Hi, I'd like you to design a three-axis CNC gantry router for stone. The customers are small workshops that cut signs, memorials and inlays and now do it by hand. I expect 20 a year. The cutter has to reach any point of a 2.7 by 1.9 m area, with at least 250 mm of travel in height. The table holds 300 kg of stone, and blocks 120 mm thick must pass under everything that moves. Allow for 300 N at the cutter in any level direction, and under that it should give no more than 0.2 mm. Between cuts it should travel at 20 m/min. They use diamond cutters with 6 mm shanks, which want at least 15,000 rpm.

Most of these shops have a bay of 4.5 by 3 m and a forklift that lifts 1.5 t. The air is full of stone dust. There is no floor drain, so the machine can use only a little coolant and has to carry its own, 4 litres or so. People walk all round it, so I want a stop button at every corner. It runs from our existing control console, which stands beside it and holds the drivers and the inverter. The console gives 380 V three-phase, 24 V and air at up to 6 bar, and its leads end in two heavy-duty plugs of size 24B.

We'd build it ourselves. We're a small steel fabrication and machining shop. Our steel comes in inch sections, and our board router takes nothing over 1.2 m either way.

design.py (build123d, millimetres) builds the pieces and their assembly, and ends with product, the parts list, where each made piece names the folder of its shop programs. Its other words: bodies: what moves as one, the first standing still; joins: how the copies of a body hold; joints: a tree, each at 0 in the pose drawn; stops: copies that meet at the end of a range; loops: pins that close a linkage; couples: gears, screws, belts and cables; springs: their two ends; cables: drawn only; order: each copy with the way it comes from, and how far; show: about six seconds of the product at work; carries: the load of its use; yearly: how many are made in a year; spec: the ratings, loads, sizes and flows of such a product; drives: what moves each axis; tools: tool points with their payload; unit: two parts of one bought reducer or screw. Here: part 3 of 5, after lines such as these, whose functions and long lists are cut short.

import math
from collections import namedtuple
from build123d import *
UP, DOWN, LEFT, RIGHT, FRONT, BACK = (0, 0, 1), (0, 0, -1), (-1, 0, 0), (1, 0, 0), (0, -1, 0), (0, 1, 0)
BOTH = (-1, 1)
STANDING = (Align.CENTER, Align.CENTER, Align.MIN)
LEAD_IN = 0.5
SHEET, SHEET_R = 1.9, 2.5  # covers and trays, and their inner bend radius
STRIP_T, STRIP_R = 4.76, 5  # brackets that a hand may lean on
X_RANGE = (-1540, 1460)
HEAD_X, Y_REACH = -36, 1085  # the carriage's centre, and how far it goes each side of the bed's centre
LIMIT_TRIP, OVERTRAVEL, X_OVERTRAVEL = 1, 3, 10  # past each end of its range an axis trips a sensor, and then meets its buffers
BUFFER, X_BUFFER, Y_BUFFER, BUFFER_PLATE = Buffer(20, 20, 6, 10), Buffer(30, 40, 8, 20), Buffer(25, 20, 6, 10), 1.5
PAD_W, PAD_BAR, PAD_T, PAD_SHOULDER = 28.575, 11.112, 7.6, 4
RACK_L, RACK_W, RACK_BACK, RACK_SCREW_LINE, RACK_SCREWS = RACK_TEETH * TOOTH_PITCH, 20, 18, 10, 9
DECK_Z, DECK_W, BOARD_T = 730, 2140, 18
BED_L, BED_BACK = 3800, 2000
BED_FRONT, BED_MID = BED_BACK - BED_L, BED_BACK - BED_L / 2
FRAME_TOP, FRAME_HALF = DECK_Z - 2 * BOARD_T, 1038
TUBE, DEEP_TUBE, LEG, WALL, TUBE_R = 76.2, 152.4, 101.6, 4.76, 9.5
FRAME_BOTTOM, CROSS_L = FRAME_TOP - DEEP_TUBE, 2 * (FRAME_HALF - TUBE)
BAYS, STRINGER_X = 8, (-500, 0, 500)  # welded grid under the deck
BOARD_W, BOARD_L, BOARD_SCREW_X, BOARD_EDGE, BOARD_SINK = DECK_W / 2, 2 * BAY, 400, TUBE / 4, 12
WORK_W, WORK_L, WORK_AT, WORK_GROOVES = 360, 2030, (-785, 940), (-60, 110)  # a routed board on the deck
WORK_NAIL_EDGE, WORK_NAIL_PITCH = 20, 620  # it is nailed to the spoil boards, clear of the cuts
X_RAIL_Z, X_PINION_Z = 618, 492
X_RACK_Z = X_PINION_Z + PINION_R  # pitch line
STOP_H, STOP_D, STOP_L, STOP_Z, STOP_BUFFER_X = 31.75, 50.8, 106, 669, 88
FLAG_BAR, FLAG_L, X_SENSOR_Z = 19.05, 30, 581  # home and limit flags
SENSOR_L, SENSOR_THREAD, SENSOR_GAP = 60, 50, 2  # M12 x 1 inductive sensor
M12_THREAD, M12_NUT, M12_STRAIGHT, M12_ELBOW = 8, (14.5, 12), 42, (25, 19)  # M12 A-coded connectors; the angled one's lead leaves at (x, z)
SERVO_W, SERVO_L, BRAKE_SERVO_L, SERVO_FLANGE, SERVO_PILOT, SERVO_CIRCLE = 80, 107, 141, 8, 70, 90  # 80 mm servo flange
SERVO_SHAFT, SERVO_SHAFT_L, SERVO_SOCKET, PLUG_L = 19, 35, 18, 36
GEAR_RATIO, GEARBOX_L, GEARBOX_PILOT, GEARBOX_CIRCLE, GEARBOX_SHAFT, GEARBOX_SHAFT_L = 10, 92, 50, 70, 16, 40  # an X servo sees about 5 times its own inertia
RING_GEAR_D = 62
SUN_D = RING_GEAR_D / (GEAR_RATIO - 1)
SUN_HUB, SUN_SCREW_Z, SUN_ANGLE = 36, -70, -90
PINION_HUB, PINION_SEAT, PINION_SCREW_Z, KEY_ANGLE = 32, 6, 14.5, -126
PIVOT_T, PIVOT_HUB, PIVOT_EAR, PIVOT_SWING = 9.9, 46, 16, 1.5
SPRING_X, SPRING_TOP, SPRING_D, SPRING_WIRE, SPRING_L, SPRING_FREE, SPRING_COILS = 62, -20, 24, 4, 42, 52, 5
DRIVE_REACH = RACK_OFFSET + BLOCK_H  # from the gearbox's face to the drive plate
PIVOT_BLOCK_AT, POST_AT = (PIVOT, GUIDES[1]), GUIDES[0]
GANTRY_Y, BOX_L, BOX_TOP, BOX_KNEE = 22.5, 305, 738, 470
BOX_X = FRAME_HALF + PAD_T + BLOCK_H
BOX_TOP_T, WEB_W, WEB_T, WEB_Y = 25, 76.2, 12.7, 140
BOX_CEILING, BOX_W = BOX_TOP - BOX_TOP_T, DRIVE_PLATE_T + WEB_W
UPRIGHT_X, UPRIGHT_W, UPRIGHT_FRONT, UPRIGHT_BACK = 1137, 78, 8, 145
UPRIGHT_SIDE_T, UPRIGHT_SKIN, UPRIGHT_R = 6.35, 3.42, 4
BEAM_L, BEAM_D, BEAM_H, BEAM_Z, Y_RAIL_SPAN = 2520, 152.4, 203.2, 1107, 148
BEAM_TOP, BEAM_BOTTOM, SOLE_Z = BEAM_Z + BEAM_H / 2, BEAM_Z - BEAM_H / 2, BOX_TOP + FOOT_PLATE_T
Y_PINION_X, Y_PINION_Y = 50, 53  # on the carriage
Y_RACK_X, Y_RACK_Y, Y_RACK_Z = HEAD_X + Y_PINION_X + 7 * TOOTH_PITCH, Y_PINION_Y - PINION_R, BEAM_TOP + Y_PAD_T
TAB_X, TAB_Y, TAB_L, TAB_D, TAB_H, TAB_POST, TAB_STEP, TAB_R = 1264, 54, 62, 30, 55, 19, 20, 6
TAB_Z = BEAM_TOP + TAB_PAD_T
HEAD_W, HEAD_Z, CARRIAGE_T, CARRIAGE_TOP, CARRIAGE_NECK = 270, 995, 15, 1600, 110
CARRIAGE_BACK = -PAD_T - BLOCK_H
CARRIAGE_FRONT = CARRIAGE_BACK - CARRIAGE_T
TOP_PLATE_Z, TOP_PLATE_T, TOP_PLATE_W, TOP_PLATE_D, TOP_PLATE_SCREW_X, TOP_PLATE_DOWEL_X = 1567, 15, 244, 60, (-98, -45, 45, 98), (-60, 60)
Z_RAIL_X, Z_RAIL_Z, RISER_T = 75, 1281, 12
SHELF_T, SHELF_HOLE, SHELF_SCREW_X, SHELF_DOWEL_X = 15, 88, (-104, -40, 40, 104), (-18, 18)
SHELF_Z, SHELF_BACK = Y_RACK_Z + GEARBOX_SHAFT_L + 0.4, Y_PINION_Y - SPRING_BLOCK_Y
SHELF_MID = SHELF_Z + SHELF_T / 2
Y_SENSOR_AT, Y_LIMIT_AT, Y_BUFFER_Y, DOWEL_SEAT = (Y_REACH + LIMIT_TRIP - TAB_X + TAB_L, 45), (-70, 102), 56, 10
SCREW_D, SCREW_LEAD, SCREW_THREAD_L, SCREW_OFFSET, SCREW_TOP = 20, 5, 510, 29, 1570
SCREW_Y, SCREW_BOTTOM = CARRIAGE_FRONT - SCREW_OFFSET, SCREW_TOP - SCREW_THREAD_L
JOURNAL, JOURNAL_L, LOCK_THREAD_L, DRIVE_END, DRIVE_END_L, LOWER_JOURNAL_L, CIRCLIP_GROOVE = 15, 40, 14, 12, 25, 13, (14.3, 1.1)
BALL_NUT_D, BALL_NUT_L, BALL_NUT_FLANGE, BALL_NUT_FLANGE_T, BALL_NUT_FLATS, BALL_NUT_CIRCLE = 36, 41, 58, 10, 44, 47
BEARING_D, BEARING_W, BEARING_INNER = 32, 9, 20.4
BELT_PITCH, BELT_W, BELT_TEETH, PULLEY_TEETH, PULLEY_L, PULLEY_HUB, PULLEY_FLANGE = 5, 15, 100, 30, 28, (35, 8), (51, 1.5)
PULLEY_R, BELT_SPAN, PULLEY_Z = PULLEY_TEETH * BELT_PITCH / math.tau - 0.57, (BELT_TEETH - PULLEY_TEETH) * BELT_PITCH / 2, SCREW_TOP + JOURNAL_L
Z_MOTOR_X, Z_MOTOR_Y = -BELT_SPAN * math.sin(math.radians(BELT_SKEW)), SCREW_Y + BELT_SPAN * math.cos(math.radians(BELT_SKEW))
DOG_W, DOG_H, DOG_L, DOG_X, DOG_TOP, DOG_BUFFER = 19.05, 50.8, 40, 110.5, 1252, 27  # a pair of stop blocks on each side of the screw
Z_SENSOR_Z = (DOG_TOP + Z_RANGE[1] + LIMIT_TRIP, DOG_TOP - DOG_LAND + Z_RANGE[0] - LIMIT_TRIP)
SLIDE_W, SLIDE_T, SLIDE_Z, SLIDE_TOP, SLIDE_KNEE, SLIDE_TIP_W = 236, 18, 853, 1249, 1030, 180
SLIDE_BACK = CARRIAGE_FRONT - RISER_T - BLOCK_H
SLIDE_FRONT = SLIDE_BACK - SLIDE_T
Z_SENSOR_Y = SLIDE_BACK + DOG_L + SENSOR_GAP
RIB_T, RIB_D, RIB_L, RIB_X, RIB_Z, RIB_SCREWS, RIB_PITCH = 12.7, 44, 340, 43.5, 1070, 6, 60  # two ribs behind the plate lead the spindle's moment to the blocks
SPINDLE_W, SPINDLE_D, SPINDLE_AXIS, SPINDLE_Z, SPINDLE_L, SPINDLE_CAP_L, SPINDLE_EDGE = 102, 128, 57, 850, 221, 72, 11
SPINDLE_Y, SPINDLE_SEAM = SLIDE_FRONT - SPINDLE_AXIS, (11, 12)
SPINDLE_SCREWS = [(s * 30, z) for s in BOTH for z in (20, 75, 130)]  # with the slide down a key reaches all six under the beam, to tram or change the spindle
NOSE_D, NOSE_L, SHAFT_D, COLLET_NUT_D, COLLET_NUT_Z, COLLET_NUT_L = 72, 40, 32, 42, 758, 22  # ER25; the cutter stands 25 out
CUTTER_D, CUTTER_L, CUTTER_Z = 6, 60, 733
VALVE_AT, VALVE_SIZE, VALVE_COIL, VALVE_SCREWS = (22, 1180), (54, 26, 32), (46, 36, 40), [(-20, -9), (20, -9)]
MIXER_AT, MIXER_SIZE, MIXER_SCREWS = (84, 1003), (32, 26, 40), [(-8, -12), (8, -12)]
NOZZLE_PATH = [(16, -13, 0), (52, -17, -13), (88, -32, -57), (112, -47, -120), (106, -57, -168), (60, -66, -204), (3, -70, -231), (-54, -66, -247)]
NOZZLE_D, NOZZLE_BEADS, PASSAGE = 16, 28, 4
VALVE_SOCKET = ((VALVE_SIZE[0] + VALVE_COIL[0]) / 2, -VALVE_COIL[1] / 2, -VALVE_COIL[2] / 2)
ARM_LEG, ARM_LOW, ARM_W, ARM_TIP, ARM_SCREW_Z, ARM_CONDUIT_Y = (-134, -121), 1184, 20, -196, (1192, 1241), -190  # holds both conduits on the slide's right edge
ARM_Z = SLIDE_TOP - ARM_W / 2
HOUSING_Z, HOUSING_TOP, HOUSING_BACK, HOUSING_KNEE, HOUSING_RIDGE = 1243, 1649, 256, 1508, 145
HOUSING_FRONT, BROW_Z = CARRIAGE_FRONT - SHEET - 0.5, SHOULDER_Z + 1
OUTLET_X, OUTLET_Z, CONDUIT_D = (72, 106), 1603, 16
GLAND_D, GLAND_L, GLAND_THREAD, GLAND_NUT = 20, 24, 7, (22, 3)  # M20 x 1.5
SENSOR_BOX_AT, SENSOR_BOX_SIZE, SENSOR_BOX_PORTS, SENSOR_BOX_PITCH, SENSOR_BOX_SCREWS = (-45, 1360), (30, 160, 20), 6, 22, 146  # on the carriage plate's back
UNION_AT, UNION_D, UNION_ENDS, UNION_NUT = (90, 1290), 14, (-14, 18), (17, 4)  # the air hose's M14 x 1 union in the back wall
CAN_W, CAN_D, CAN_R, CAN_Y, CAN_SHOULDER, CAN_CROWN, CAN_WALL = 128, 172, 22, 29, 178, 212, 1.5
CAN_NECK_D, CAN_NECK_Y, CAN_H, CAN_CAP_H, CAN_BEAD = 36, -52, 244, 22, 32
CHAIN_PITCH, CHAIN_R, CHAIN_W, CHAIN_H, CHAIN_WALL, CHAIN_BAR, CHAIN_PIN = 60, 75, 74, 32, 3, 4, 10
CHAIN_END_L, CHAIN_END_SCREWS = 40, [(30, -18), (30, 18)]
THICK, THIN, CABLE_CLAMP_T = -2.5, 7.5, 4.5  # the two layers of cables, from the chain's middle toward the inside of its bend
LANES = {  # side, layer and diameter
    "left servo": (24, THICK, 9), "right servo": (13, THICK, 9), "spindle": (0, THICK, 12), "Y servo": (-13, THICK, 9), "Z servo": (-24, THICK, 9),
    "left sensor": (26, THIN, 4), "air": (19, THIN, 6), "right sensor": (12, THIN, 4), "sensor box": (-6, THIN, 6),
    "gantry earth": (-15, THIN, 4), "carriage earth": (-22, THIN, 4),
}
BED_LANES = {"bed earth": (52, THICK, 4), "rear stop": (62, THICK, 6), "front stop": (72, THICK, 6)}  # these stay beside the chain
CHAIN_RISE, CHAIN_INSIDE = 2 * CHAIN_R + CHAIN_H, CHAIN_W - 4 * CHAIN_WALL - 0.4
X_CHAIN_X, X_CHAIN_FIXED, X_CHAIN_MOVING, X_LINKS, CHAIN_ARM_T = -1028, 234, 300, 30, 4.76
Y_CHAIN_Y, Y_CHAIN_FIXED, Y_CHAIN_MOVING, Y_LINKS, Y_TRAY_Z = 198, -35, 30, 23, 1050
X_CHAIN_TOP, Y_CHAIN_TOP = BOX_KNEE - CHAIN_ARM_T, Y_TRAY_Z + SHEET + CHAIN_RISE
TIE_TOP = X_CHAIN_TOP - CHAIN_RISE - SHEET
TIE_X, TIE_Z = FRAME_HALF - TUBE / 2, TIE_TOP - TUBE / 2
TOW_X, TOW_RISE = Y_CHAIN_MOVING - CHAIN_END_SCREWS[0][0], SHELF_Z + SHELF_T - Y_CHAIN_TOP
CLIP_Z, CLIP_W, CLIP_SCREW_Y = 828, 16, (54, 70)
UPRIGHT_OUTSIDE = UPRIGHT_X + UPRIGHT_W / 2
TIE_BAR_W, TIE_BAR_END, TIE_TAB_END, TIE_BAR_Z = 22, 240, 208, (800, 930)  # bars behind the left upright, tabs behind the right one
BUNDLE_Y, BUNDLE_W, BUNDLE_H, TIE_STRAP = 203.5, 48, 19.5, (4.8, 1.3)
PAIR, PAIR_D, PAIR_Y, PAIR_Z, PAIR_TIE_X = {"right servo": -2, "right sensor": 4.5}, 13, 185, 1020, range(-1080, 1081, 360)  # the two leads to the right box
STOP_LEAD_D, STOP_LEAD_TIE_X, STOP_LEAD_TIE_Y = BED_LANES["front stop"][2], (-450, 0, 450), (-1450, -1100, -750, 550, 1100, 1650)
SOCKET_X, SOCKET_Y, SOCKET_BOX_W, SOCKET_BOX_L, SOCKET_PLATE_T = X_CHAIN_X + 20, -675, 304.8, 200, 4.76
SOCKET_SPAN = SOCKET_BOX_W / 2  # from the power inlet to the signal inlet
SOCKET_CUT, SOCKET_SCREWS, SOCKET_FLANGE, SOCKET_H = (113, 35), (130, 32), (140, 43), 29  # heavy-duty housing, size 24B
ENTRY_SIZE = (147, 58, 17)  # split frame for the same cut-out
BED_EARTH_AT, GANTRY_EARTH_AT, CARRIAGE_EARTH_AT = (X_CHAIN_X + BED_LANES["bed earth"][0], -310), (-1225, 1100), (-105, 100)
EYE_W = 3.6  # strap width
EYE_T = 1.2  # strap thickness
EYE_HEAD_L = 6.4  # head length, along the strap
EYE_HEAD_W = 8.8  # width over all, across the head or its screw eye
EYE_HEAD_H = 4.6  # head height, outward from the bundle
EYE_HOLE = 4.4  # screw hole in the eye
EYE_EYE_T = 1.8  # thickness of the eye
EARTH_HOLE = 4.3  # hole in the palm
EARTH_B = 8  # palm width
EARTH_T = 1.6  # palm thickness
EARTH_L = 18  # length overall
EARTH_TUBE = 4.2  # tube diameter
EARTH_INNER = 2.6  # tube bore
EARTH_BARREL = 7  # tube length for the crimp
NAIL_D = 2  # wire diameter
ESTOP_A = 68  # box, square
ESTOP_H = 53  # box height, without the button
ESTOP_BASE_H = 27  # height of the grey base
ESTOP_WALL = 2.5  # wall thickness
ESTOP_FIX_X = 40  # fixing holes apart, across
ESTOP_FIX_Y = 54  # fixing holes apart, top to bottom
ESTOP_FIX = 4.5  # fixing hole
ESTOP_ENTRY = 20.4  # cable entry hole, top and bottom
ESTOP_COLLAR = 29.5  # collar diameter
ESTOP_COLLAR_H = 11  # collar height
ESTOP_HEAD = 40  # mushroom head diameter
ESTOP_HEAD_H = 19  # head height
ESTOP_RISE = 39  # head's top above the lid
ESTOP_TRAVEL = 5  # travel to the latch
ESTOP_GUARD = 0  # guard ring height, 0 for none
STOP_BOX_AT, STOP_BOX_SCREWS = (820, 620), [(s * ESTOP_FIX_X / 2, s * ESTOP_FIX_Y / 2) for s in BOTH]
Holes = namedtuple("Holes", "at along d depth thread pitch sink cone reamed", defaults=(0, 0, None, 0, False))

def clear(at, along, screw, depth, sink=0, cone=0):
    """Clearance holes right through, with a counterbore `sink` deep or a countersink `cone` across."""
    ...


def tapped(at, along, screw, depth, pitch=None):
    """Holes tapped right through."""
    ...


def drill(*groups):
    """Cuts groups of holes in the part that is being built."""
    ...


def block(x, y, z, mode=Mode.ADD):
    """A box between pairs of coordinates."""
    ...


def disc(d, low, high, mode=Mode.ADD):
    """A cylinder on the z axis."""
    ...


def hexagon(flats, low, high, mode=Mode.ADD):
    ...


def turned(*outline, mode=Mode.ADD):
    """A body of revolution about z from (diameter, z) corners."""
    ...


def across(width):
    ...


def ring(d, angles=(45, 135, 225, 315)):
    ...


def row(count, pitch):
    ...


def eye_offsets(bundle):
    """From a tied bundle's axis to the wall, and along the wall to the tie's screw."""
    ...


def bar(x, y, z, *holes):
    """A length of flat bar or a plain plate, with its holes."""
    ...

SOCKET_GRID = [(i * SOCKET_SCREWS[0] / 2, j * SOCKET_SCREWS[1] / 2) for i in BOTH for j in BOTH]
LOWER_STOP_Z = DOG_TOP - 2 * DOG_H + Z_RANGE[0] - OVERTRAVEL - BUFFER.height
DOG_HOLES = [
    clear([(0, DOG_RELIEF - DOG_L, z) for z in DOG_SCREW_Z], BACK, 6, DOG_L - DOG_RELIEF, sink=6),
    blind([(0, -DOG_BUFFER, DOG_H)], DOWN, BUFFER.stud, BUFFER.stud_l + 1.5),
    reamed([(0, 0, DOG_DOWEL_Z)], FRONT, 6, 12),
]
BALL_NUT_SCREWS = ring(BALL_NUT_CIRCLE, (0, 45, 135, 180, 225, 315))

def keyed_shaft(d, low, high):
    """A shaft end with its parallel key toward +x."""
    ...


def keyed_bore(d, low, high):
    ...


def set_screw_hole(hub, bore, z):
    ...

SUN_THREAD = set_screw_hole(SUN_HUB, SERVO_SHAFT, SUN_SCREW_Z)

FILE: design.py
def make_gearbox_sun():
    with BuildPart() as part:
        disc(SUN_HUB, 7 - GEARBOX_L, -52)
        disc(SUN_D, -52, -32)
        keyed_bore(SERVO_SHAFT, 7 - GEARBOX_L, SERVO_SHAFT_L + 1 - GEARBOX_L)
        drill(SUN_THREAD)
    return part.part


def make_gearbox_carrier():
    with BuildPart() as part:
        disc(56, -29, -20)
        with Locations(*[(x, y, -48) for x, y in ring((RING_GEAR_D + SUN_D) / 2, (0, 120, 240))]):
            Cylinder((RING_GEAR_D - SUN_D - 1) / 4, 19, align=STANDING)
        disc(25, -20, PINION_SEAT)
        keyed_shaft(GEARBOX_SHAFT, PINION_SEAT, GEARBOX_SHAFT_L)
    return part.part


SERVO_HOLES = clear([(x, y, -SERVO_FLANGE) for x, y in ring(SERVO_CIRCLE)], UP, 6, SERVO_FLANGE)


def make_servo_case(length):
    """The flange's face lies on z = 0; the encoder, and the brake of the longer one, sit under the rear cap."""
    with BuildPart() as part:
        with BuildSketch():
            RectangleRounded(SERVO_W, SERVO_W, 8)
        extrude(amount=-length)
        chamfer(part.edges().group_by(Axis.Z)[0], 3)
        with BuildSketch(Plane.XY.offset(-SERVO_FLANGE)):  # room for the flange screws
            with GridLocations(SERVO_W, SERVO_W, 2, 2):
                RectangleRounded(29, 29, 6)
        extrude(amount=-length, mode=Mode.SUBTRACT)
        disc(SERVO_PILOT - 0.03, 0, 3)
        disc(SERVO_SHAFT + 0.1, 12 - length, 3, Mode.SUBTRACT)
        disc(43, -70.1, -13.9, Mode.SUBTRACT)  # stator bore
        with Locations(Plane((SERVO_W / 2, 0, SERVO_SOCKET - length), z_dir=RIGHT)):  # keyed M17 socket
            Cylinder(8.5, 10, align=STANDING)
        drill(SERVO_HOLES)
    return part.part


def make_servo_rotor(length):
    with BuildPart() as part:
        disc(SERVO_SHAFT, 13 - length, 8)
        disc(42, -70, -14)
        keyed_shaft(SERVO_SHAFT, 8, SERVO_SHAFT_L)
    return part.part


def make_servo_plug():
    with BuildPart() as part:
        turned((17, 0), (22, 0), (22, 14), (19, 14), (19, PLUG_L - 6), (13, PLUG_L), (0, PLUG_L), (0, 10), (17, 10))
    return part.part


def make_ball_screw():
    """Its origin is the shoulder under the fixed bearings."""
    end, groove = -SCREW_THREAD_L - LOWER_JOURNAL_L, -SCREW_THREAD_L - BEARING_W
    with BuildPart() as part:
        turned((0, end), (JOURNAL - 1, end), (JOURNAL, end + LEAD_IN), (JOURNAL, groove - CIRCLIP_GROOVE[1]), (CIRCLIP_GROOVE[0], groove - CIRCLIP_GROOVE[1]),
               (CIRCLIP_GROOVE[0], groove), (JOURNAL, groove), (JOURNAL, -SCREW_THREAD_L), (SCREW_D, -SCREW_THREAD_L), (SCREW_D, 0), (JOURNAL, 0),
               (JOURNAL, JOURNAL_L), (0, JOURNAL_L))
        keyed_shaft(DRIVE_END, JOURNAL_L, JOURNAL_L + DRIVE_END_L)
        turned((JOURNAL, JOURNAL_L), (SCREW_D, JOURNAL_L), (SCREW_D, 2 * JOURNAL_L), (JOURNAL, 2 * JOURNAL_L), mode=Mode.SUBTRACT)
    return part.part


BALL_NUT_HOLES = clear([(x, y, BALL_NUT_FLANGE_T) for x, y in BALL_NUT_SCREWS], DOWN, 6, BALL_NUT_FLANGE_T)


def make_ball_nut():
    with BuildPart() as part:
        with BuildSketch():
            Circle(BALL_NUT_FLANGE / 2)
            Rectangle(BALL_NUT_FLANGE, BALL_NUT_FLATS, mode=Mode.INTERSECT)
        extrude(amount=BALL_NUT_FLANGE_T)
        disc(BALL_NUT_D - 0.03, -BALL_NUT_L, 0)
        chamfer(part.edges().sort_by(Axis.Z)[0], 0.8)
        disc(SCREW_D + 0.1, -BALL_NUT_L, BALL_NUT_FLANGE_T, Mode.SUBTRACT)
        drill(BALL_NUT_HOLES)
    return part.part


def make_inner_ring():
    with BuildPart() as part:
        disc(BEARING_INNER, 0, BEARING_W)
        disc(JOURNAL, 0, BEARING_W, Mode.SUBTRACT)
    return part.part


def make_outer_ring():
    """With its balls and seals."""
    with BuildPart() as part:
        turned((BEARING_INNER + 0.1, 0.3), (26.6, 0.3), (26.6, 0), (BEARING_D, 0), (BEARING_D, BEARING_W), (26.6, BEARING_W), (26.6, BEARING_W - 0.3),
               (BEARING_INNER + 0.1, BEARING_W - 0.3))
    return part.part


def make_shaft_nut():
    """KMK2, M15 x 1."""
    with BuildPart() as part:
        turned((JOURNAL, 0), (21, 0), (25, 1.2), (25, 9), (JOURNAL, 9))
        with PolarLocations(12.5, 4):
            Box(4, 4, 9, align=STANDING, mode=Mode.SUBTRACT)
    return part.part


def pulley_thread(bore):
    return set_screw_hole(PULLEY_HUB[0], bore, PULLEY_HUB[1] / 2)


def make_pulley(bore):
    with BuildPart() as part:
        with BuildSketch(Plane.XY.offset(PULLEY_HUB[1])):
            Circle(PULLEY_R)
            with PolarLocations(PULLEY_R, PULLEY_TEETH):
                SlotOverall(4.4, 3.2, mode=Mode.SUBTRACT)
        extrude(amount=PULLEY_L - PULLEY_HUB[1])
        disc(PULLEY_HUB[0], 0, PULLEY_HUB[1])
        for z in (PULLEY_HUB[1], PULLEY_L - PULLEY_FLANGE[1]):
            disc(PULLEY_FLANGE[0], z, z + PULLEY_FLANGE[1])
        keyed_bore(bore, 0, PULLEY_L)
        drill(pulley_thread(bore))
    return part.part


def make_belt():
    """Round the screw's pulley at the origin and the motor's on +y."""
    wrap = ring(2 * PULLEY_R, [k * 360 / PULLEY_TEETH for k in range(1, PULLEY_TEETH // 2)])
    runs = [(s * PULLEY_R, k * BELT_PITCH) for s in BOTH for k in range(round(BELT_SPAN / BELT_PITCH) + 1)]
    with BuildPart() as part:
        with BuildSketch():
            with Locations((0, BELT_SPAN / 2)):
                SlotCenterToCenter(BELT_SPAN, 2 * PULLEY_R + 3.5, rotation=90)
                SlotCenterToCenter(BELT_SPAN, 2 * PULLEY_R, rotation=90, mode=Mode.SUBTRACT)
            with Locations(*runs, *[(x, -y) for x, y in wrap], *[(x, BELT_SPAN + y) for x, y in wrap]):
                Circle(1.5)
        extrude(amount=BELT_W)
    return part.part


# ---------------------------------------------------------------- bought: spindle and coolant

SPINDLE_THREADS = tapped([(x, SPINDLE_AXIS, z) for x, z in SPINDLE_SCREWS], FRONT, 8, 14)
SPINDLE_FACE, SPINDLE_TOP = SPINDLE_AXIS - SPINDLE_D, SPINDLE_L + SPINDLE_CAP_L
SPINDLE_SOCKET = (SPINDLE_W / 2 + 14, -20, SPINDLE_TOP - 34)


def spindle_section(z):
    with BuildSketch(Plane.XY.offset(z)) as section:
        with Locations((0, SPINDLE_AXIS)):
            Rectangle(SPINDLE_W, SPINDLE_D, align=(Align.CENTER, Align.MAX))
        chamfer(section.vertices().group_by(Axis.Y)[0], SPINDLE_EDGE)
        fillet(section.vertices(), 4)
    return section.sketch


def make_spindle_body():
    with BuildPart() as part:
        extrude(spindle_section(0), SPINDLE_L)
        with Locations(*[(s * SPINDLE_W / 2, y) for s in BOTH for y in (-42, 20, 38)]):  # flutes of the extruded shell
            Cylinder(1.5, SPINDLE_L, align=STANDING, mode=Mode.SUBTRACT)
        block(across(SPINDLE_W), (SPINDLE_FACE, SPINDLE_FACE + 0.6), SPINDLE_SEAM, Mode.SUBTRACT)  # seam of the lower bearing cover
        for s in BOTH:
            block((s * SPINDLE_W / 2, s * (SPINDLE_W / 2 - 0.6)), (SPINDLE_FACE, SPINDLE_AXIS), SPINDLE_SEAM, Mode.SUBTRACT)
        block(across(56), (SPINDLE_FACE - 0.6, SPINDLE_FACE), (30, 110))  # rating plate
        disc(SHAFT_D + 0.1, 0, SPINDLE_L, Mode.SUBTRACT)
        disc(53, 39.9, 180.1, Mode.SUBTRACT)  # stator bore
        with Locations(*ring(96)):  # cooling ducts
            Cylinder(7, SPINDLE_L, align=STANDING, mode=Mode.SUBTRACT)
        drill(SPINDLE_THREADS)
    return part.part


def make_spindle_nose():
    with BuildPart() as part:
        turned((SHAFT_D + 0.1, 0), (NOSE_D + 8, 0), (NOSE_D + 8, -8), (NOSE_D, -8), (NOSE_D, 8 - NOSE_L), (NOSE_D - 16, -NOSE_L), (SHAFT_D + 0.1, -NOSE_L))
    return part.part


def make_spindle_cap():
    """The fan cap, with the power socket on its right and the shaft lock's lever in front."""
    with BuildPart() as part:
        extrude(spindle_section(SPINDLE_L), SPINDLE_CAP_L)
        fillet(part.edges().group_by(Axis.Z)[-1], 2)
        disc(88, SPINDLE_L, SPINDLE_TOP, Mode.SUBTRACT)
        x, y, z = SPINDLE_SOCKET
        block((SPINDLE_W / 2, x + 13), (y - 16, y + 16), (z - 14, z))
        with Locations(SPINDLE_SOCKET):  # keyed M17 socket
            Cylinder(8.5, 10, align=STANDING)
        pivot, grip = (14, SPINDLE_TOP - 12), (-26, 148)
        with BuildSketch(Plane.XZ.offset(-SPINDLE_FACE)):
            with Locations(pivot):
                Circle(9)
        extrude(amount=3)
        with BuildSketch(Plane.XZ.offset(3 - SPINDLE_FACE)):
            with Locations(pivot):
                Circle(13)
            Polygon((grip[0] - 8, grip[1] + 2), (grip[0] + 8, grip[1] - 2), (pivot[0] + 12, pivot[1] - 3), (pivot[0] - 12, pivot[1] + 3), align=None)
        extrude(amount=8)
    return part.part


def make_fan_grille():
    with BuildPart() as part:
        disc(98, 0, 6)
        fillet(part.edges().sort_by(Axis.Z)[-1], 3)
        disc(84, 3, 6, Mode.SUBTRACT)
        with BuildSketch():
            for radius in (38, 30, 22):
                Circle(radius)
                Circle(radius - 3, mode=Mode.SUBTRACT)
            for angle in (45, 135):
                Rectangle(90, 5, rotation=angle, mode=Mode.SUBTRACT)
        extrude(amount=3, mode=Mode.SUBTRACT)
    return part.part


COLLET_Z = COLLET_NUT_Z - SPINDLE_Z

def make_spindle_shaft():
    with BuildPart() as part:
        disc(SHAFT_D, COLLET_Z + 6, SPINDLE_L + 40)
        disc(52, 40, 180)  # rotor
        with Locations((0, 0, SPINDLE_L + 28)):  # fan
            with PolarLocations(26, 7):
                Box(30, 2, 22, rotation=(30, 0, 0))
        turned((0, COLLET_Z + 6), (25, COLLET_Z + 6), (18, COLLET_Z + 31), (18, COLLET_Z + 40), (0, COLLET_Z + 40), mode=Mode.SUBTRACT)  # ER25 taper, 16 degrees
    return part.part


def make_collet():
    with BuildPart() as part:
        turned((CUTTER_D, 0), (19, 0), (25, 5), (25, 6), (18, 31), (CUTTER_D, 31))
        with PolarLocations(8, 6):
            Box(12, 0.6, 26, align=STANDING, mode=Mode.SUBTRACT)
    return part.part


def make_collet_nut():
    with BuildPart() as part:
        turned((19, 0), (COLLET_NUT_D - 6, 0), (COLLET_NUT_D, 3), (COLLET_NUT_D, COLLET_NUT_L - 1), (COLLET_NUT_D - 2, COLLET_NUT_L), (SHAFT_D, COLLET_NUT_L), (SHAFT_D, 5), (25, 5))
        with PolarLocations(COLLET_NUT_D / 2, 6):  # spanner slots
            Box(6, 5, 10, align=STANDING, mode=Mode.SUBTRACT)
    return part.part


def make_cutter():
    with BuildPart() as part:
        disc(CUTTER_D, 0, CUTTER_L)  # round, since flutes would let it bend more
    return part.part


def mist_holes(size, screws):
    return clear([(x, -size[1], z) for x, z in screws], BACK, 4, size[1])


VALVE_PORTS, MIXER_PORTS, PORT_D, PORT_H = [(-4, -7), (12, -19)], [(-8, -13), (8, -13)], 11, 10


def passage(*corners):
    """Drillings from corner to corner, each running a little past its ends."""
    for a, b in zip(corners, corners[1:]):
        run = Vector(b) - Vector(a)
        with Locations(Plane(Vector(a) + run / 2, z_dir=run)):
            Cylinder(PASSAGE / 2 + 0.25 * bool(run.Z), run.length + PASSAGE + 1, mode=Mode.SUBTRACT)


def mist_body(size, screws, ports, elbows=False, outlet=()):
    """A block that is screwed to the spindle plate, with 6 mm push-in ports on top."""
    with BuildPart() as part:
        block(across(size[0]), (-size[1], 0), across(size[2]))
        chamfer(part.edges().filter_by(Axis.Y), 2)
        with Locations(*[(x, y, size[2] / 2) for x, y in ports]):
            Cylinder(PORT_D / 2, PORT_H + elbows * PORT_D / 2, align=STANDING)
            if elbows:
                with Locations(Plane((0, 0, PORT_H), z_dir=RIGHT)):
                    Cylinder(PORT_D / 2 - 1, PORT_H, align=STANDING)
        for x, y in ports:
            passage((x, y, 0), (x, y, size[2] / 2 + PORT_H), *[(x + PORT_H, y, size[2] / 2 + PORT_H)] * elbows)
        passage(*[(x, y, 0) for x, y in ports], *outlet)
        drill(mist_holes(size, screws))
    return part.part


def make_coolant_valve():
    return mist_body(VALVE_SIZE, VALVE_SCREWS, VALVE_PORTS, elbows=True)


def make_valve_coil():
    with BuildPart() as part:
        block((VALVE_SIZE[0] / 2, VALVE_SIZE[0] / 2 + VALVE_COIL[0]), (-VALVE_COIL[1], -1), across(VALVE_COIL[2]))
        fillet(part.edges().filter_by(Axis.X), 5)
        with Locations(Plane(VALVE_SOCKET, z_dir=DOWN)):  # keyed M12 connector
            Cylinder(6, M12_THREAD, align=STANDING)
    return part.part


def make_mist_mixer():
    return mist_body(MIXER_SIZE, MIXER_SCREWS, MIXER_PORTS, outlet=NOZZLE_PATH[:1])


def make_nozzle():
    """Jointed hose: ball-and-socket beads along a curve, and a tapered tip."""
    start, *rest = [Vector(p) for p in NOZZLE_PATH]
    path = Edge.make_spline([start + Vector(8, 0, 0), *rest], [RIGHT, (rest[-1] - rest[-2]).normalized()])
    joints = [path.position_at(k / NOZZLE_BEADS) for k in range(NOZZLE_BEADS - 1)]
    with BuildPart() as part:
        with Locations(Plane(start, z_dir=RIGHT)):
            Cylinder(6, 10, align=STANDING)
        with Locations(*[Plane(a, z_dir=b - a) for a, b in zip(joints, joints[1:])]):
            Cone(NOZZLE_D / 2, 5.5, path.length / NOZZLE_BEADS + 3, align=STANDING)
        with Locations(Plane(joints[-1], z_dir=rest[-1] - joints[-1])):
            Cone(NOZZLE_D / 2 + 1, 3, (rest[-1] - joints[-1]).length - 1, align=STANDING)
        with BuildSketch(Plane(start, z_dir=RIGHT)):
            Circle(PASSAGE / 2)
        sweep(path=Wire([Edge.make_line(start, joints[0]), path]), mode=Mode.SUBTRACT)
    return part.part


def make_hose_union():
    low, high = UNION_ENDS
    with BuildPart() as part:
        disc(UNION_D, low + 2, high - 2)
        disc(PORT_D, low, high)  # release collars
        hexagon(UNION_NUT[0], 0, UNION_NUT[1])
        disc(PASSAGE, low, high, Mode.SUBTRACT)
    return part.part


def can_body(inset, mode):
    w, d, r = CAN_W - 2 * inset, CAN_D - 2 * inset, CAN_R - inset
    with BuildPart() as body:
        for z, narrower, shorter in ((inset, 20, 20), (4 + inset, 7, 7), (14, 0, 0), (CAN_BEAD - 5, 0, 0), (CAN_BEAD, 5, 5), (CAN_BEAD + 5, 0, 0),
                                     (CAN_SHOULDER, 0, 0), (CAN_SHOULDER + 12, 10, 6), (CAN_CROWN - inset, 62, 24)):
            with BuildSketch(Plane.XY.offset(z)):
                RectangleRounded(w - narrower, d - shorter, r)
        loft(ruled=True)
        with Locations((0, CAN_NECK_Y, CAN_CROWN - 6)):
            Cylinder(CAN_NECK_D / 2 - 2 * inset, CAN_H - CAN_CROWN + 4, align=STANDING)
    add(body.part, mode=mode)


def make_can():
    with BuildPart() as part:
        with BuildSketch(Plane.YZ) as handle:
            Polygon((-28, CAN_SHOULDER), (CAN_D / 2 - 2, CAN_SHOULDER), (CAN_D / 2 - 22, CAN_H - 4), (-28, CAN_H - 2), align=None)
            fillet(handle.vertices().group_by(Axis.Y)[-2] + handle.vertices().group_by(Axis.Y)[-1], 12)
            with Locations((18, CAN_CROWN + 6)):
                SlotOverall(64, 20, mode=Mode.SUBTRACT)
        extrude(amount=12, both=True)
        fillet(part.faces().filter_by(Axis.X).edges(), 4)
        can_body(0, Mode.ADD)
        can_body(CAN_WALL, Mode.SUBTRACT)
    return part.part


def make_can_cap():
    with BuildPart() as part:
        disc(CAN_NECK_D + 6, 0, CAN_CAP_H)
        disc(CAN_NECK_D, 0, CAN_CAP_H - 2, Mode.SUBTRACT)
        with PolarLocations(CAN_NECK_D / 2 + 3.4, 18):
            Cylinder(1.2, CAN_CAP_H, align=STANDING, mode=Mode.SUBTRACT)
        disc(6.5, 0, CAN_CAP_H, Mode.SUBTRACT)  # the suction tube passes here, and air round it
    return part.part


# ---------------------------------------------------------------- bought: electrics

def chain_cheeks(pin_x, toward, inner):
    """A link's two side plates round one joint: the inner pair has the pins, the outer pair the eyes."""
    face = CHAIN_W / 2 - (CHAIN_WALL + 0.2) * inner
    for s in BOTH:
        with BuildSketch(Plane.XZ.offset(s * face)) as plate:
            with Locations((pin_x, 0)):
                Circle(CHAIN_H / 2)
                Rectangle(24, CHAIN_H, align=(Align.MIN if toward > 0 else Align.MAX, Align.CENTER))
                if not inner:
                    Circle(CHAIN_PIN / 2 + 0.2, mode=Mode.SUBTRACT)
        extrude(plate.sketch, CHAIN_WALL, (0, s, 0))
        if inner:
            with Locations(Plane((pin_x, s * face, 0), z_dir=(0, s, 0))):
                Cylinder(CHAIN_PIN / 2, CHAIN_W / 2 - face, align=STANDING)


def chain_frame(ends, top):
    block(ends, across(CHAIN_W), across(CHAIN_H))
    block(ends, across(CHAIN_INSIDE), (CHAIN_BAR - CHAIN_H / 2, top), Mode.SUBTRACT)


def make_chain_link():
    with BuildPart() as part:
        chain_frame((22, CHAIN_PITCH - 22), CHAIN_H / 2 - CHAIN_BAR)
        chain_cheeks(0, 1, inner=False)
        chain_cheeks(CHAIN_PITCH, -1, inner=True)
    return part.part


ANCHOR_HOLES = clear([(-along, side, CHAIN_BAR - CHAIN_H / 2) for along, side in CHAIN_END_SCREWS], DOWN, 5, CHAIN_BAR)
TOW_END_HOLES = clear([(along, side, CHAIN_BAR - CHAIN_H / 2) for along, side in CHAIN_END_SCREWS], DOWN, 5, CHAIN_BAR)


def make_chain_anchor():
    with BuildPart() as part:
        chain_frame((-CHAIN_END_L, -22), CHAIN_H / 2)
        chain_cheeks(0, -1, inner=True)
        drill(ANCHOR_HOLES)
    return part.part


def make_chain_tow_end():
    with BuildPart() as part:
        chain_frame((22, CHAIN_END_L), CHAIN_H / 2)
        chain_cheeks(0, 1, inner=False)
        drill(TOW_END_HOLES)
    return part.part


def make_cable_clamp():
    """Grips every cable in an end bracket, so that no pull reaches the plugs."""
    holes = [Holes([(0, -side, layer)], RIGHT, d, CABLE_CLAMP_T) for side, layer, d in LANES.values()]
    return bar((0, CABLE_CLAMP_T), across(CHAIN_INSIDE), (CHAIN_BAR - CHAIN_H / 2, CHAIN_H / 2 - 2), *holes)


def make_bundle_tie():
    """Through a tie bar's two holes and round the flat bundle on it."""
    width, t = TIE_STRAP
    with BuildPart() as part:
        with BuildSketch():
            with Locations(((UPRIGHT_SIDE_T - BUNDLE_H) / 2, BUNDLE_Y)):
                RectangleRounded(UPRIGHT_SIDE_T + BUNDLE_H + 2 * t, BUNDLE_W + 2 * t, 1.5 + t)
                RectangleRounded(UPRIGHT_SIDE_T + BUNDLE_H, BUNDLE_W, 1.5, mode=Mode.SUBTRACT)
        extrude(amount=width / 2, both=True)
        block((UPRIGHT_SIDE_T, UPRIGHT_SIDE_T + 6), (BUNDLE_Y + 8, BUNDLE_Y + 16), across(8))  # ratchet head
    return part.part


def eye_hole(bundle):
    wall, screw = eye_offsets(bundle)
    return Holes([(EYE_EYE_T - wall, 0, -screw)], LEFT, EYE_HOLE, EYE_EYE_T)


def make_eye_tie(bundle):
    r, (wall, screw) = bundle / 2, eye_offsets(bundle)
    with BuildPart() as tie:
        with Locations((-r - EYE_T / 2, 0, -r - EYE_HEAD_H / 2)):
            Box(EYE_HEAD_L, EYE_HEAD_W, EYE_HEAD_H)
            fillet(tie.edges().filter_by(Axis.Z), EYE_HEAD_L / 5)
            fillet(tie.faces().sort_by(Axis.Z)[0].edges(), EYE_T / 3)
            Box(EYE_T * 2, EYE_W + 0.6, EYE_HEAD_H, mode=Mode.SUBTRACT)  # the slot for the tail
            Box(EYE_T, EYE_W, EYE_HEAD_H)  # the tail, cut flush
        with BuildSketch(Plane.XZ):  # the strap leaves the head sideways and comes back down into it
            Circle(r + EYE_T)
            with Locations((-(r + EYE_T) / 2, -(r + EYE_T) / 2)):
                Rectangle(r + EYE_T, r + EYE_T)
            Circle(r, mode=Mode.SUBTRACT)
            with Locations((-r / 2, -r / 2)):
                Rectangle(r, r, mode=Mode.SUBTRACT)
        extrude(amount=EYE_W / 2, both=True)
        with BuildSketch(Plane((-wall, 0, -screw), BACK, RIGHT)):  # the screw eye, its back flush with the head's side
            Circle(EYE_HOLE)
            with Locations((0, EYE_HOLE / 2 + 0.5)):
                Rectangle(1.4 * EYE_HOLE, EYE_HOLE + 1)
            Circle(EYE_HOLE / 2, mode=Mode.SUBTRACT)
        extrude(amount=EYE_EYE_T)
    return tie.part


def make_earth_lug():
    end = EARTH_L - EARTH_B / 2
    with BuildPart() as lug:
        with BuildSketch():
            Circle(EARTH_B / 2)
            with Locations((EARTH_B / 4, 0)):
                Rectangle(EARTH_B / 2 + 0.2, EARTH_B)
            Circle(EARTH_HOLE / 2, mode=Mode.SUBTRACT)
        extrude(amount=EARTH_T)
        with BuildSketch(Plane.YZ.offset(EARTH_B / 2)):  # the flat palm opens into the tube
            with Locations((0, EARTH_T / 2)):
                RectangleRounded(EARTH_B, EARTH_T, 0.2 * EARTH_T)
        with BuildSketch(Plane.YZ.offset(end - EARTH_BARREL)):
            with Locations((0, EARTH_TUBE / 2)):
                RectangleRounded(EARTH_TUBE, EARTH_TUBE, EARTH_TUBE / 2 - 0.02)
        loft()
        with BuildSketch(Plane.YZ.offset(end - EARTH_BARREL)):
            with Locations((0, EARTH_TUBE / 2)):
                Circle(EARTH_TUBE / 2)
        extrude(amount=EARTH_BARREL)
        with BuildSketch(Plane.YZ.offset(end)):
            with Locations((0, EARTH_TUBE / 2)):
                Circle(EARTH_INNER / 2)
        extrude(amount=-EARTH_BARREL, mode=Mode.SUBTRACT)
        with Locations((end - EARTH_BARREL + 1.3, 0, EARTH_TUBE)):
            Cylinder(0.8, EARTH_TUBE, mode=Mode.SUBTRACT)  # to see that the wire is home
    return lug.part


def make_home_sensor():
    neck = SENSOR_L - M12_THREAD
    with BuildPart() as part:
        turned((0, 0), (10.5, 0), (10.5, 2), (12, 2), (12, SENSOR_THREAD), (10, SENSOR_THREAD), (10, neck), (12, neck), (12, SENSOR_L), (0, SENSOR_L))
    return part.part


def make_sensor_plug():
    """Angled, with a coupling nut; its lead leaves toward +x."""
    (d, length), (reach, rise) = M12_NUT, M12_ELBOW
    with BuildPart() as part:
        turned((12, 0), (d, 0), (d, length), (12, length), (12, rise + 5), (8, rise + 7), (0, rise + 7), (0, M12_THREAD), (12, M12_THREAD))
        with Locations(Plane((0, 0, rise), z_dir=RIGHT)):
            Cylinder(4.5, reach, align=STANDING)
    return part.part


def make_box_plug():
    d, length = M12_NUT
    with BuildPart() as part:
        turned((0, -M12_THREAD), (12, -M12_THREAD), (12, 0), (d, 0), (d, length), (12, length), (12, M12_STRAIGHT - 12), (8, M12_STRAIGHT), (0, M12_STRAIGHT))
    return part.part


SENSOR_BOX_THREADS = tapped([(0, y, SENSOR_BOX_SIZE[2]) for y in row(SENSOR_BOX_PORTS, SENSOR_BOX_PITCH)], DOWN, 12, M12_THREAD + 2, pitch=1)
SENSOR_BOX_HOLES = clear([(0, y, SENSOR_BOX_SIZE[2]) for y in across(SENSOR_BOX_SCREWS)], DOWN, 4, SENSOR_BOX_SIZE[2], sink=8)


def make_sensor_box():
    """Gathers the head's four sensors and the coolant valve into one lead."""
    with BuildPart() as part:
        with BuildSketch():
            RectangleRounded(*SENSOR_BOX_SIZE[:2], 5)
        extrude(amount=SENSOR_BOX_SIZE[2])
        drill(SENSOR_BOX_THREADS, SENSOR_BOX_HOLES)
    return part.part


def make_conduit_tie():
    (width, t), inside = TIE_STRAP, 2 * CONDUIT_D + 6
    with BuildPart() as part:
        with BuildSketch():
            SlotOverall(inside + 2 * t, CONDUIT_D + 2 * t)
            SlotOverall(inside, CONDUIT_D, mode=Mode.SUBTRACT)
        extrude(amount=width / 2, both=True)
        block(across(8), (CONDUIT_D / 2, CONDUIT_D / 2 + 6), across(8))  # ratchet head
    return part.part


def make_gland(cable_d):
    with BuildPart() as part:
        disc(GLAND_D, -GLAND_THREAD, GLAND_L)
        fillet(part.edges().sort_by(Axis.Z)[-1], (GLAND_D - cable_d) / 5)
        hexagon(GLAND_NUT[0], 0, 5)
        hexagon(GLAND_NUT[0], 9, GLAND_L - 5)
        disc(cable_d + 0.2, -GLAND_THREAD, GLAND_L, Mode.SUBTRACT)
    return part.part


def make_blanking_plug():
    with BuildPart() as part:
        disc(GLAND_D, -GLAND_THREAD, 0)
        hexagon(GLAND_NUT[0], 0, 3)
    return part.part


SOCKET_HOLES = clear([(x, y, 4) for x, y in SOCKET_GRID], DOWN, 4, 4)
ENTRY_HOLES = clear([(x, y, -ENTRY_SIZE[2]) for x, y in SOCKET_GRID], UP, 4, ENTRY_SIZE[2], sink=12)
SOCKET_BACK, INSERT_FACE, INLET_MODULES = 20, SOCKET_H - 10, row(6, 14.6)
ENCODER_INSERTS = [(x, y) for x in INLET_MODULES[:2] for y in across(16)]


def inlet_housing():
    """A 24B bulkhead housing with its insert. The pins are on the machine's side, so the console's live cable ends in shrouded sockets."""
    with BuildSketch() as flange:
        RectangleRounded(*SOCKET_FLANGE, 4)
    extrude(flange.sketch, 4)
    with BuildSketch() as shell:
        RectangleRounded(SOCKET_CUT[0] + 7, SOCKET_FLANGE[1], 5)
    extrude(shell.sketch, SOCKET_H)
    with BuildSketch() as terminals:
        RectangleRounded(SOCKET_CUT[0] - 1, SOCKET_CUT[1] - 1, 2)
    extrude(terminals.sketch, -SOCKET_BACK)
    block(across(SOCKET_CUT[0]), across(SOCKET_CUT[1]), (INSERT_FACE, SOCKET_H), Mode.SUBTRACT)
    end, side, lever = SOCKET_FLANGE[0] / 2, SOCKET_FLANGE[1] / 2, (SOCKET_H - 12, SOCKET_H - 2)
    for s in BOTH:
        block((s * end, s * (end + 3)), across(2 * side + 4), lever)
        for k in BOTH:
            block((s * end / 2, s * end), (k * side, k * (side + 2)), lever)
    drill(SOCKET_HOLES)


def make_base_socket():
    with BuildPart() as part:
        inlet_housing()
        block((44, 48), (14, 18), (4, SOCKET_H))  # keying rib
        with Locations((0, 0, INSERT_FACE)):
            with GridLocations(6.7, 19.5, 12, 2):
                Cylinder(1.25, 8, align=STANDING)
    return part.part


def make_signal_socket():
    with BuildPart() as part:
        inlet_housing()
        block((-48, -44), (14, 18), (4, SOCKET_H))  # keyed the other way round
        with Locations(*[(x, y, INSERT_FACE) for x, y in ENCODER_INSERTS]):  # a screened insert for each encoder
            Cylinder(6, 9, align=STANDING)
            Cylinder(5, 9, align=STANDING, mode=Mode.SUBTRACT)
            with GridLocations(4, 4, 2, 2):
                Cylinder(0.5, 7, align=STANDING)
        with Locations(*[(x, 0, INSERT_FACE) for x in INLET_MODULES[4:]]):  # 24 V contacts
            with GridLocations(5, 5, 2, 6):
                Cylinder(0.8, 8, align=STANDING)
        drill(Holes([(INLET_MODULES[2], 0, INSERT_FACE)], DOWN, PASSAGE, INSERT_FACE + SOCKET_BACK))  # air module
    return part.part


def make_entry_frame():
    """Closes the back of the socket's box, and grips each cable in a grommet."""
    holes = [Holes([(X_CHAIN_X + side - SOCKET_X, layer, 0)], DOWN, d, ENTRY_SIZE[2]) for side, layer, d in (LANES | BED_LANES).values()]
    with BuildPart() as part:
        with BuildSketch():
            RectangleRounded(*ENTRY_SIZE[:2], 4)
        extrude(amount=-ENTRY_SIZE[2])
        drill(*holes, ENTRY_HOLES)
    return part.part


STOP_BOX_HOLES = clear([(x, y, ESTOP_WALL) for x, y in STOP_BOX_SCREWS], DOWN, 4, ESTOP_WALL)


def make_estop_base():
    with BuildPart() as base:
        with BuildSketch():
            RectangleRounded(ESTOP_A, ESTOP_A, 5)
        extrude(amount=ESTOP_BASE_H)
        with BuildSketch(Plane.XY.offset(ESTOP_WALL)):
            RectangleRounded(ESTOP_A - 2 * ESTOP_WALL, ESTOP_A - 2 * ESTOP_WALL, 5 - ESTOP_WALL / 2)
        extrude(amount=ESTOP_BASE_H, mode=Mode.SUBTRACT)
        with GridLocations(ESTOP_FIX_X, ESTOP_FIX_Y, 2, 2):
            Cylinder(ESTOP_FIX / 2, 4 * ESTOP_WALL, mode=Mode.SUBTRACT)
        with Locations(Location((0, 0, ESTOP_BASE_H / 2), (90, 0, 0))):
            Cylinder(ESTOP_ENTRY / 2, 2 * ESTOP_A, mode=Mode.SUBTRACT)
    return base.part


def make_estop_lid():
    with BuildPart() as lid:
        with BuildSketch(Plane.XY.offset(ESTOP_BASE_H)):
            RectangleRounded(ESTOP_A, ESTOP_A, 5)
        extrude(amount=ESTOP_H - ESTOP_BASE_H)
        fillet(lid.edges().group_by(Axis.Z)[-1], 2)
        with BuildSketch(Plane.XY.offset(ESTOP_BASE_H)):
            RectangleRounded(ESTOP_A - 2 * ESTOP_WALL, ESTOP_A - 2 * ESTOP_WALL, 5 - ESTOP_WALL / 2)
        extrude(amount=ESTOP_H - ESTOP_BASE_H - ESTOP_WALL, mode=Mode.SUBTRACT)
        if ESTOP_GUARD:  # ring with two gaps for the fingers that turn the head
            with Locations((0, 0, ESTOP_H - 0.5)):
                Cylinder(ESTOP_HEAD / 2 + 12, ESTOP_GUARD + 0.5, align=(Align.CENTER, Align.CENTER, Align.MIN))
            with Locations((0, 0, ESTOP_H)):
                Cylinder(ESTOP_HEAD / 2 + 9, ESTOP_GUARD, align=(Align.CENTER, Align.CENTER, Align.MIN), mode=Mode.SUBTRACT)
            with Locations((0, 0, ESTOP_H + 0.65 * ESTOP_GUARD)):
                Box(2 * ESTOP_A, 0.8 * ESTOP_HEAD, ESTOP_GUARD, mode=Mode.SUBTRACT)
        with Locations((0, 0, ESTOP_H)):
            Cylinder(11.1, 4 * ESTOP_WALL, mode=Mode.SUBTRACT)
            with GridLocations(ESTOP_A - 13, ESTOP_A - 13, 2, 2):  # sunk lid screws
                Cylinder(3, 3, mode=Mode.SUBTRACT)
    return lid.part


def make_estop_collar():
    with BuildPart() as collar:
        with Locations((0, 0, ESTOP_H)):
            Cylinder(ESTOP_COLLAR / 2, ESTOP_COLLAR_H, align=(Align.CENTER, Align.CENTER, Align.MIN))
        fillet(collar.edges().group_by(Axis.Z)[-1], 1.2)
        with Locations((0, 0, ESTOP_H - 10)):
            Cylinder(11, 10, align=(Align.CENTER, Align.CENTER, Align.MIN))
        with Locations((0, 0, ESTOP_H - 9)):  # fixing ring under the lid
            Cylinder(14.5, 9 - ESTOP_WALL, align=(Align.CENTER, Align.CENTER, Align.MIN))
        with Locations((0, 0, ESTOP_H + ESTOP_COLLAR_H)):
            Cylinder(9.15, 2 * ESTOP_TRAVEL + 2, mode=Mode.SUBTRACT)
    return collar.part


def make_estop_head():
    top = ESTOP_H + ESTOP_RISE
    with BuildPart() as head:
        with Locations((0, 0, top - ESTOP_HEAD_H / 2)):
            Cylinder(ESTOP_HEAD / 2, ESTOP_HEAD_H)
        fillet(head.edges().group_by(Axis.Z)[-1], 0.5 * ESTOP_HEAD_H)
        fillet(head.edges().group_by(Axis.Z)[0], 1.5)
        with Locations((0, 0, ESTOP_H + ESTOP_COLLAR_H - 0.8)):
            Cylinder(9, ESTOP_RISE - ESTOP_COLLAR_H - 2, align=(Align.CENTER, Align.CENTER, Align.MIN))
        with BuildSketch(Plane.XY.offset(top)):  # arrows that show the way to turn
            for a in (0, 120, 240):
                SlotArc(CenterArc((0, 0), 0.19 * ESTOP_HEAD, a, 60), 0.035 * ESTOP_HEAD)
                with Locations(Location((0.19 * ESTOP_HEAD * math.cos(math.radians(a)), 0.19 * ESTOP_HEAD * math.sin(math.radians(a)), 0), (0, 0, a + 30))):
                    RegularPolygon(0.07 * ESTOP_HEAD, 3)
        extrude(amount=-0.7, mode=Mode.SUBTRACT)
    return head.part


WORK_HOLES = Holes([(x, y, BOARD_T) for x in across(WORK_W - 2 * WORK_NAIL_EDGE) for y in row(4, WORK_NAIL_PITCH)], DOWN, NAIL_D + 0.2, BOARD_T)


def make_work_board():
    with BuildPart() as part:
        block(across(WORK_W), across(WORK_L), (0, BOARD_T))
        for x in WORK_GROOVES:
            block((x - 6, x + 6), (200 - WORK_L / 2, WORK_L / 2), (4, BOARD_T), Mode.SUBTRACT)
        drill(WORK_HOLES)
    return part.part


# ---------------------------------------------------------------- where the copies lie

def at(origin, z=UP, x=None):
    return Location(Plane(origin, x_dir=x, z_dir=z))


def heads(holes, *places):
    """Where the screws lie that bear in these holes of a piece at each of its places."""
    way = Vector(holes.along)
    return [place * at(Vector(point) + way * (holes.sink[1] if holes.sink else 0), -way) for place in places for point in holes.at]


def each(places, *within):
    return [place * inner for place in places for inner in within]


def sides(y, x=0):
    """Left and right: the left one is the right one turned half round about (x, y)."""
    return [Location((x, y, 0), (0, 0, turn)) for turn in (180, 0)]


def head(x=0, y=0, z=0):
    return Pos(HEAD_X + x, y, z)


def chain_pins(links, end):
    """The pins (along, up) of a cable chain that leaves its anchor at 0, rolls round its bend and ends overhead at `end`."""
    def track(run):
        turn = min(max(run - bend, 0) / CHAIN_R, math.pi)
        return min(run, bend) + CHAIN_R * math.sin(turn) - max(run - bend - math.pi * CHAIN_R, 0), CHAIN_R * (1 - math.cos(turn))

    bend = (links * CHAIN_PITCH - math.pi * CHAIN_R + end) / 2
    for _ in range(5):
        run, pins = 0, [(0, 0)]
        for _ in range(links):
            for _ in range(6):
                run += CHAIN_PITCH - math.dist(track(run), pins[-1])
            pins.append(track(run))
        bend += (end - pins[-1][0]) / 2
    return pins


def link_slopes(pins):
    return [math.degrees(math.atan2(abs(b[1] - a[1]), b[0] - a[0])) for a, b in zip(pins, pins[1:])]


Chain = namedtuple("Chain", "axis anchor links end on tows")
X_CHAIN = Chain("X", at((X_CHAIN_X, X_CHAIN_FIXED, TIE_TOP + SHEET + CHAIN_H / 2), UP, BACK), X_LINKS, X_CHAIN_MOVING - X_CHAIN_FIXED, "bed", "gantry")
Y_CHAIN = Chain("Y", Pos(Y_CHAIN_FIXED, Y_CHAIN_Y, Y_TRAY_Z + SHEET + CHAIN_H / 2), Y_LINKS, HEAD_X + Y_CHAIN_MOVING - Y_CHAIN_FIXED, "gantry", "carriage")
CHAINS = (X_CHAIN, Y_CHAIN)


def link_places(chain):
    pins = chain_pins(chain.links, chain.end)
    return [chain.anchor * Location((along, 0, up), (0, -slope, 0)) for (along, up), slope in zip(pins, link_slopes(pins))]


BED_SIDES, GANTRY_SIDES = sides(BED_MID), sides(GANTRY_Y)
BOXES = each(GANTRY_SIDES, Pos(BOX_X, 0, X_PINION_Z))
X_DRIVES = each(BOXES, at((-DRIVE_REACH, 0, 0), RIGHT, BACK))
BOX_TOPS, PIVOT_BLOCKS = each(GANTRY_SIDES, Pos(BOX_X, 0, BOX_CEILING)), each(X_DRIVES, *[Pos(x, y, PIVOT_T) for x, y in PIVOT_BLOCK_AT])
Y_DRIVE = head() * at((Y_PINION_X, Y_PINION_Y, SHELF_Z), DOWN, RIGHT)
DRIVES = [*X_DRIVES, Y_DRIVE]
SERVOS = [drive * Location((0, 0, -GEARBOX_L), (0, 0, turn)) for drive, turn in zip(DRIVES, (180, 0, -90))]  # each socket faces the rear
Z_MOTOR = head(Z_MOTOR_X, Z_MOTOR_Y, CARRIAGE_TOP)
Z_SERVO = Z_MOTOR * Rot(0, 0, 90)
PINIONS, SUNS = each(DRIVES, Rot(0, 0, KEY_ANGLE)), each(DRIVES, Rot(0, 0, SUN_ANGLE))
SPRING_LINES = each(DRIVES, at((SPRING_X, 0, PIVOT_T / 2), BACK))
X_RAILS = each(BED_SIDES, at((FRAME_HALF + PAD_T, 0, X_RAIL_Z), RIGHT, BACK))
Y_RAILS = [at((0, -PAD_T, BEAM_Z + s * Y_RAIL_SPAN / 2), FRONT, RIGHT) for s in BOTH]
Z_RAILS = [head() * at((s * Z_RAIL_X, CARRIAGE_FRONT - RISER_T, Z_RAIL_Z), FRONT, UP) for s in BOTH]
X_RACK_LINES = each(GANTRY_SIDES, at((FRAME_HALF + PAD_T, 0, X_RACK_Z), RIGHT, BACK))
RACKS = [*each(X_RACK_LINES, *[Pos(x) for x in row(3, RACK_L)]), *[at((Y_RACK_X + x, Y_RACK_Y, Y_RACK_Z), UP, LEFT) for x in row(2, RACK_L)]]
X_STOPS = [at((s * FRAME_HALF, GANTRY_Y + end + way * (WEB_Y + WEB_T / 2 + X_OVERTRAVEL + X_BUFFER.height + STOP_D / 2), STOP_Z), (0, -way, 0), (s, 0, 0))
           for s in BOTH for end, way in zip(X_RANGE, BOTH)]
BOARDS = [Pos(s * BOARD_W / 2, BED_MID + y, FRAME_TOP) for s in BOTH for y in row(BAYS // 2, BOARD_L)]
UPRIGHTS = [Pos(s * UPRIGHT_X, 0, SOLE_Z) for s in BOTH]
TABS = each(sides(TAB_Y), Pos(TAB_X, 0, TAB_Z))
CARRIAGE, SLIDE, SPINDLE = head(0, CARRIAGE_BACK, HEAD_Z), head(0, SLIDE_BACK, SLIDE_Z), head(0, SPINDLE_Y, SPINDLE_Z)
Z_STOPS = [*[head(s * DOG_X, CARRIAGE_FRONT, LOWER_STOP_Z) for s in BOTH], *[head(s * DOG_X, SLIDE_BACK, DOG_TOP - DOG_H) * Rot(0, 0, 180) for s in BOTH]]
RIBS = [head(s * RIB_X, SLIDE_BACK, RIB_Z) * Rot(0, 0, 180) for s in BOTH]
PULLEYS = [head(0, SCREW_Y, PULLEY_Z), head(Z_MOTOR_X, Z_MOTOR_Y, PULLEY_Z)]
VALVE, MIXER = [head(x, SLIDE_FRONT, z) for x, z in (VALVE_AT, MIXER_AT)]
TOW_ENDS = [chain.anchor * Location((chain.end, 0, 2 * CHAIN_R), (0, 180, 0)) for chain in CHAINS]
X_TRAY, Y_TRAY, TOW = Pos(X_CHAIN_X, 0, TIE_TOP), Pos(0, Y_CHAIN_Y, Y_TRAY_Z), head(TOW_X, 0, Y_CHAIN_TOP)
CHAIN_ARM, CLIP = Pos(X_CHAIN_X, X_CHAIN_MOVING, X_CHAIN_TOP), Pos(-UPRIGHT_X - UPRIGHT_W / 2, 0, CLIP_Z - CLIP_W / 2)
SOCKET = at((SOCKET_X, SOCKET_Y, TIE_TOP + TUBE / 2), FRONT, RIGHT)
SIGNAL_SOCKET = SOCKET * Pos(SOCKET_SPAN)
ENTRY = SOCKET * Pos(0, 0, -SOCKET_BOX_L - 2 * SOCKET_PLATE_T)
TIE_BARS = [Pos(-UPRIGHT_OUTSIDE, 0, z) for z in TIE_BAR_Z]

PAIR_X, PAIR_BEHIND, STOP_LEAD_X = UPRIGHT_OUTSIDE + eye_offsets(PAIR_D)[0], BEAM_D + eye_offsets(PAIR_D)[0], eye_offsets(STOP_LEAD_D)[0] - CROSS_L / 2
PAIR_TIES = [*[at((x, PAIR_BEHIND, PAIR_Z), DOWN, BACK) for x in PAIR_TIE_X], *[at((PAIR_X, PAIR_Y, z), FRONT, RIGHT) for z in TIE_BAR_Z]]
BED_ENDS = ((BED_FRONT, FRONT), (BED_BACK, BACK))
END_TIES = [[at((x, y + out[1] * eye_offsets(STOP_LEAD_D)[0], STOP_BOX_AT[1]), DOWN, out) for x in STOP_LEAD_TIE_X] for y, out in BED_ENDS]
LEAD_TIES = [*[at((STOP_LEAD_X, y, TIE_Z), DOWN, RIGHT) for y in STOP_LEAD_TIE_Y], *END_TIES[0], *END_TIES[1]]
LUGS = [at((*BED_EARTH_AT, TIE_TOP), UP, FRONT), at((GANTRY_EARTH_AT[0], BEAM_D, GANTRY_EARTH_AT[1]), BACK, DOWN), head() * at((*CARRIAGE_EARTH_AT, SHELF_Z + SHELF_T), UP, BACK)]
STOP_STATIONS = [at((s * STOP_BOX_AT[0], y, STOP_BOX_AT[1]), out, UP) for y, out in BED_ENDS for s in BOTH]
STOP_ENTRIES = [at((station * Pos(0, 0, ESTOP_BASE_H / 2)).position + (s * ESTOP_A / 2, 0, 0), (s, 0, 0), UP) for station in STOP_STATIONS for s in BOTH]
UNION = head() * at((UNION_AT[0], HOUSING_BACK, UNION_AT[1]), BACK)
OUTLETS = [head() * at((x, HOUSING_FRONT, OUTLET_Z), FRONT, RIGHT) for x in OUTLET_X]
ARM = head(SLIDE_W / 2, 0, ARM_Z)
CONDUIT_CLIPS = [ARM * at((x, ARM_CONDUIT_Y, 0), out, BACK) for x, out in ((0, LEFT), (STRIP_T, RIGHT))]
SENSORS = [  # left X and right X, which pass a flag at each end; Y left and right; Z top and bottom
    *each(GANTRY_SIDES, at((FRAME_HALF + FLAG_BAR + SENSOR_GAP, 0, X_SENSOR_Z), RIGHT, DOWN)),
    head(*Y_SENSOR_AT, TAB_Z + TAB_STEP + SENSOR_GAP),
    head() * at((*Y_LIMIT_AT, BEAM_TOP + FLAG_BAR + SENSOR_GAP), UP, FRONT),
    *[head() * at((-DOG_X, Z_SENSOR_Y, z), BACK, lead) for z, lead in zip(Z_SENSOR_Z, (DOWN, UP))],
]
SENSOR_PLUGS = [*each(SENSORS, Pos(0, 0, SENSOR_L - M12_THREAD)), VALVE * at(VALVE_SOCKET, DOWN, RIGHT) * Rot(0, 0, 30)]
SENSOR_BOX = head() * at((SENSOR_BOX_AT[0], CARRIAGE_BACK, SENSOR_BOX_AT[1]), BACK, LEFT)
PLUGS = [servo * at((SERVO_W / 2, 0, SERVO_SOCKET - length), RIGHT) for servo, length in zip([*SERVOS, Z_SERVO], [SERVO_L] * 3 + [BRAKE_SERVO_L])]
Y_BUFFERS = [head() * at((s * (HEAD_W / 2 + SHEET), Y_BUFFER_Y, SHELF_MID), (s, 0, 0)) for s in BOTH]
BUFFERS = [
    *heads(DOG_HOLES[1], *Z_STOPS[:2]),
    *[head() * at((s * DOG_X, CARRIAGE_FRONT - DOG_BUFFER, TOP_PLATE_Z), DOWN) for s in BOTH],
]
GRID_Z = FRAME_TOP - TUBE / 2


def on_screw(*heights):
    return [head(0, SCREW_Y, z) for z in heights]
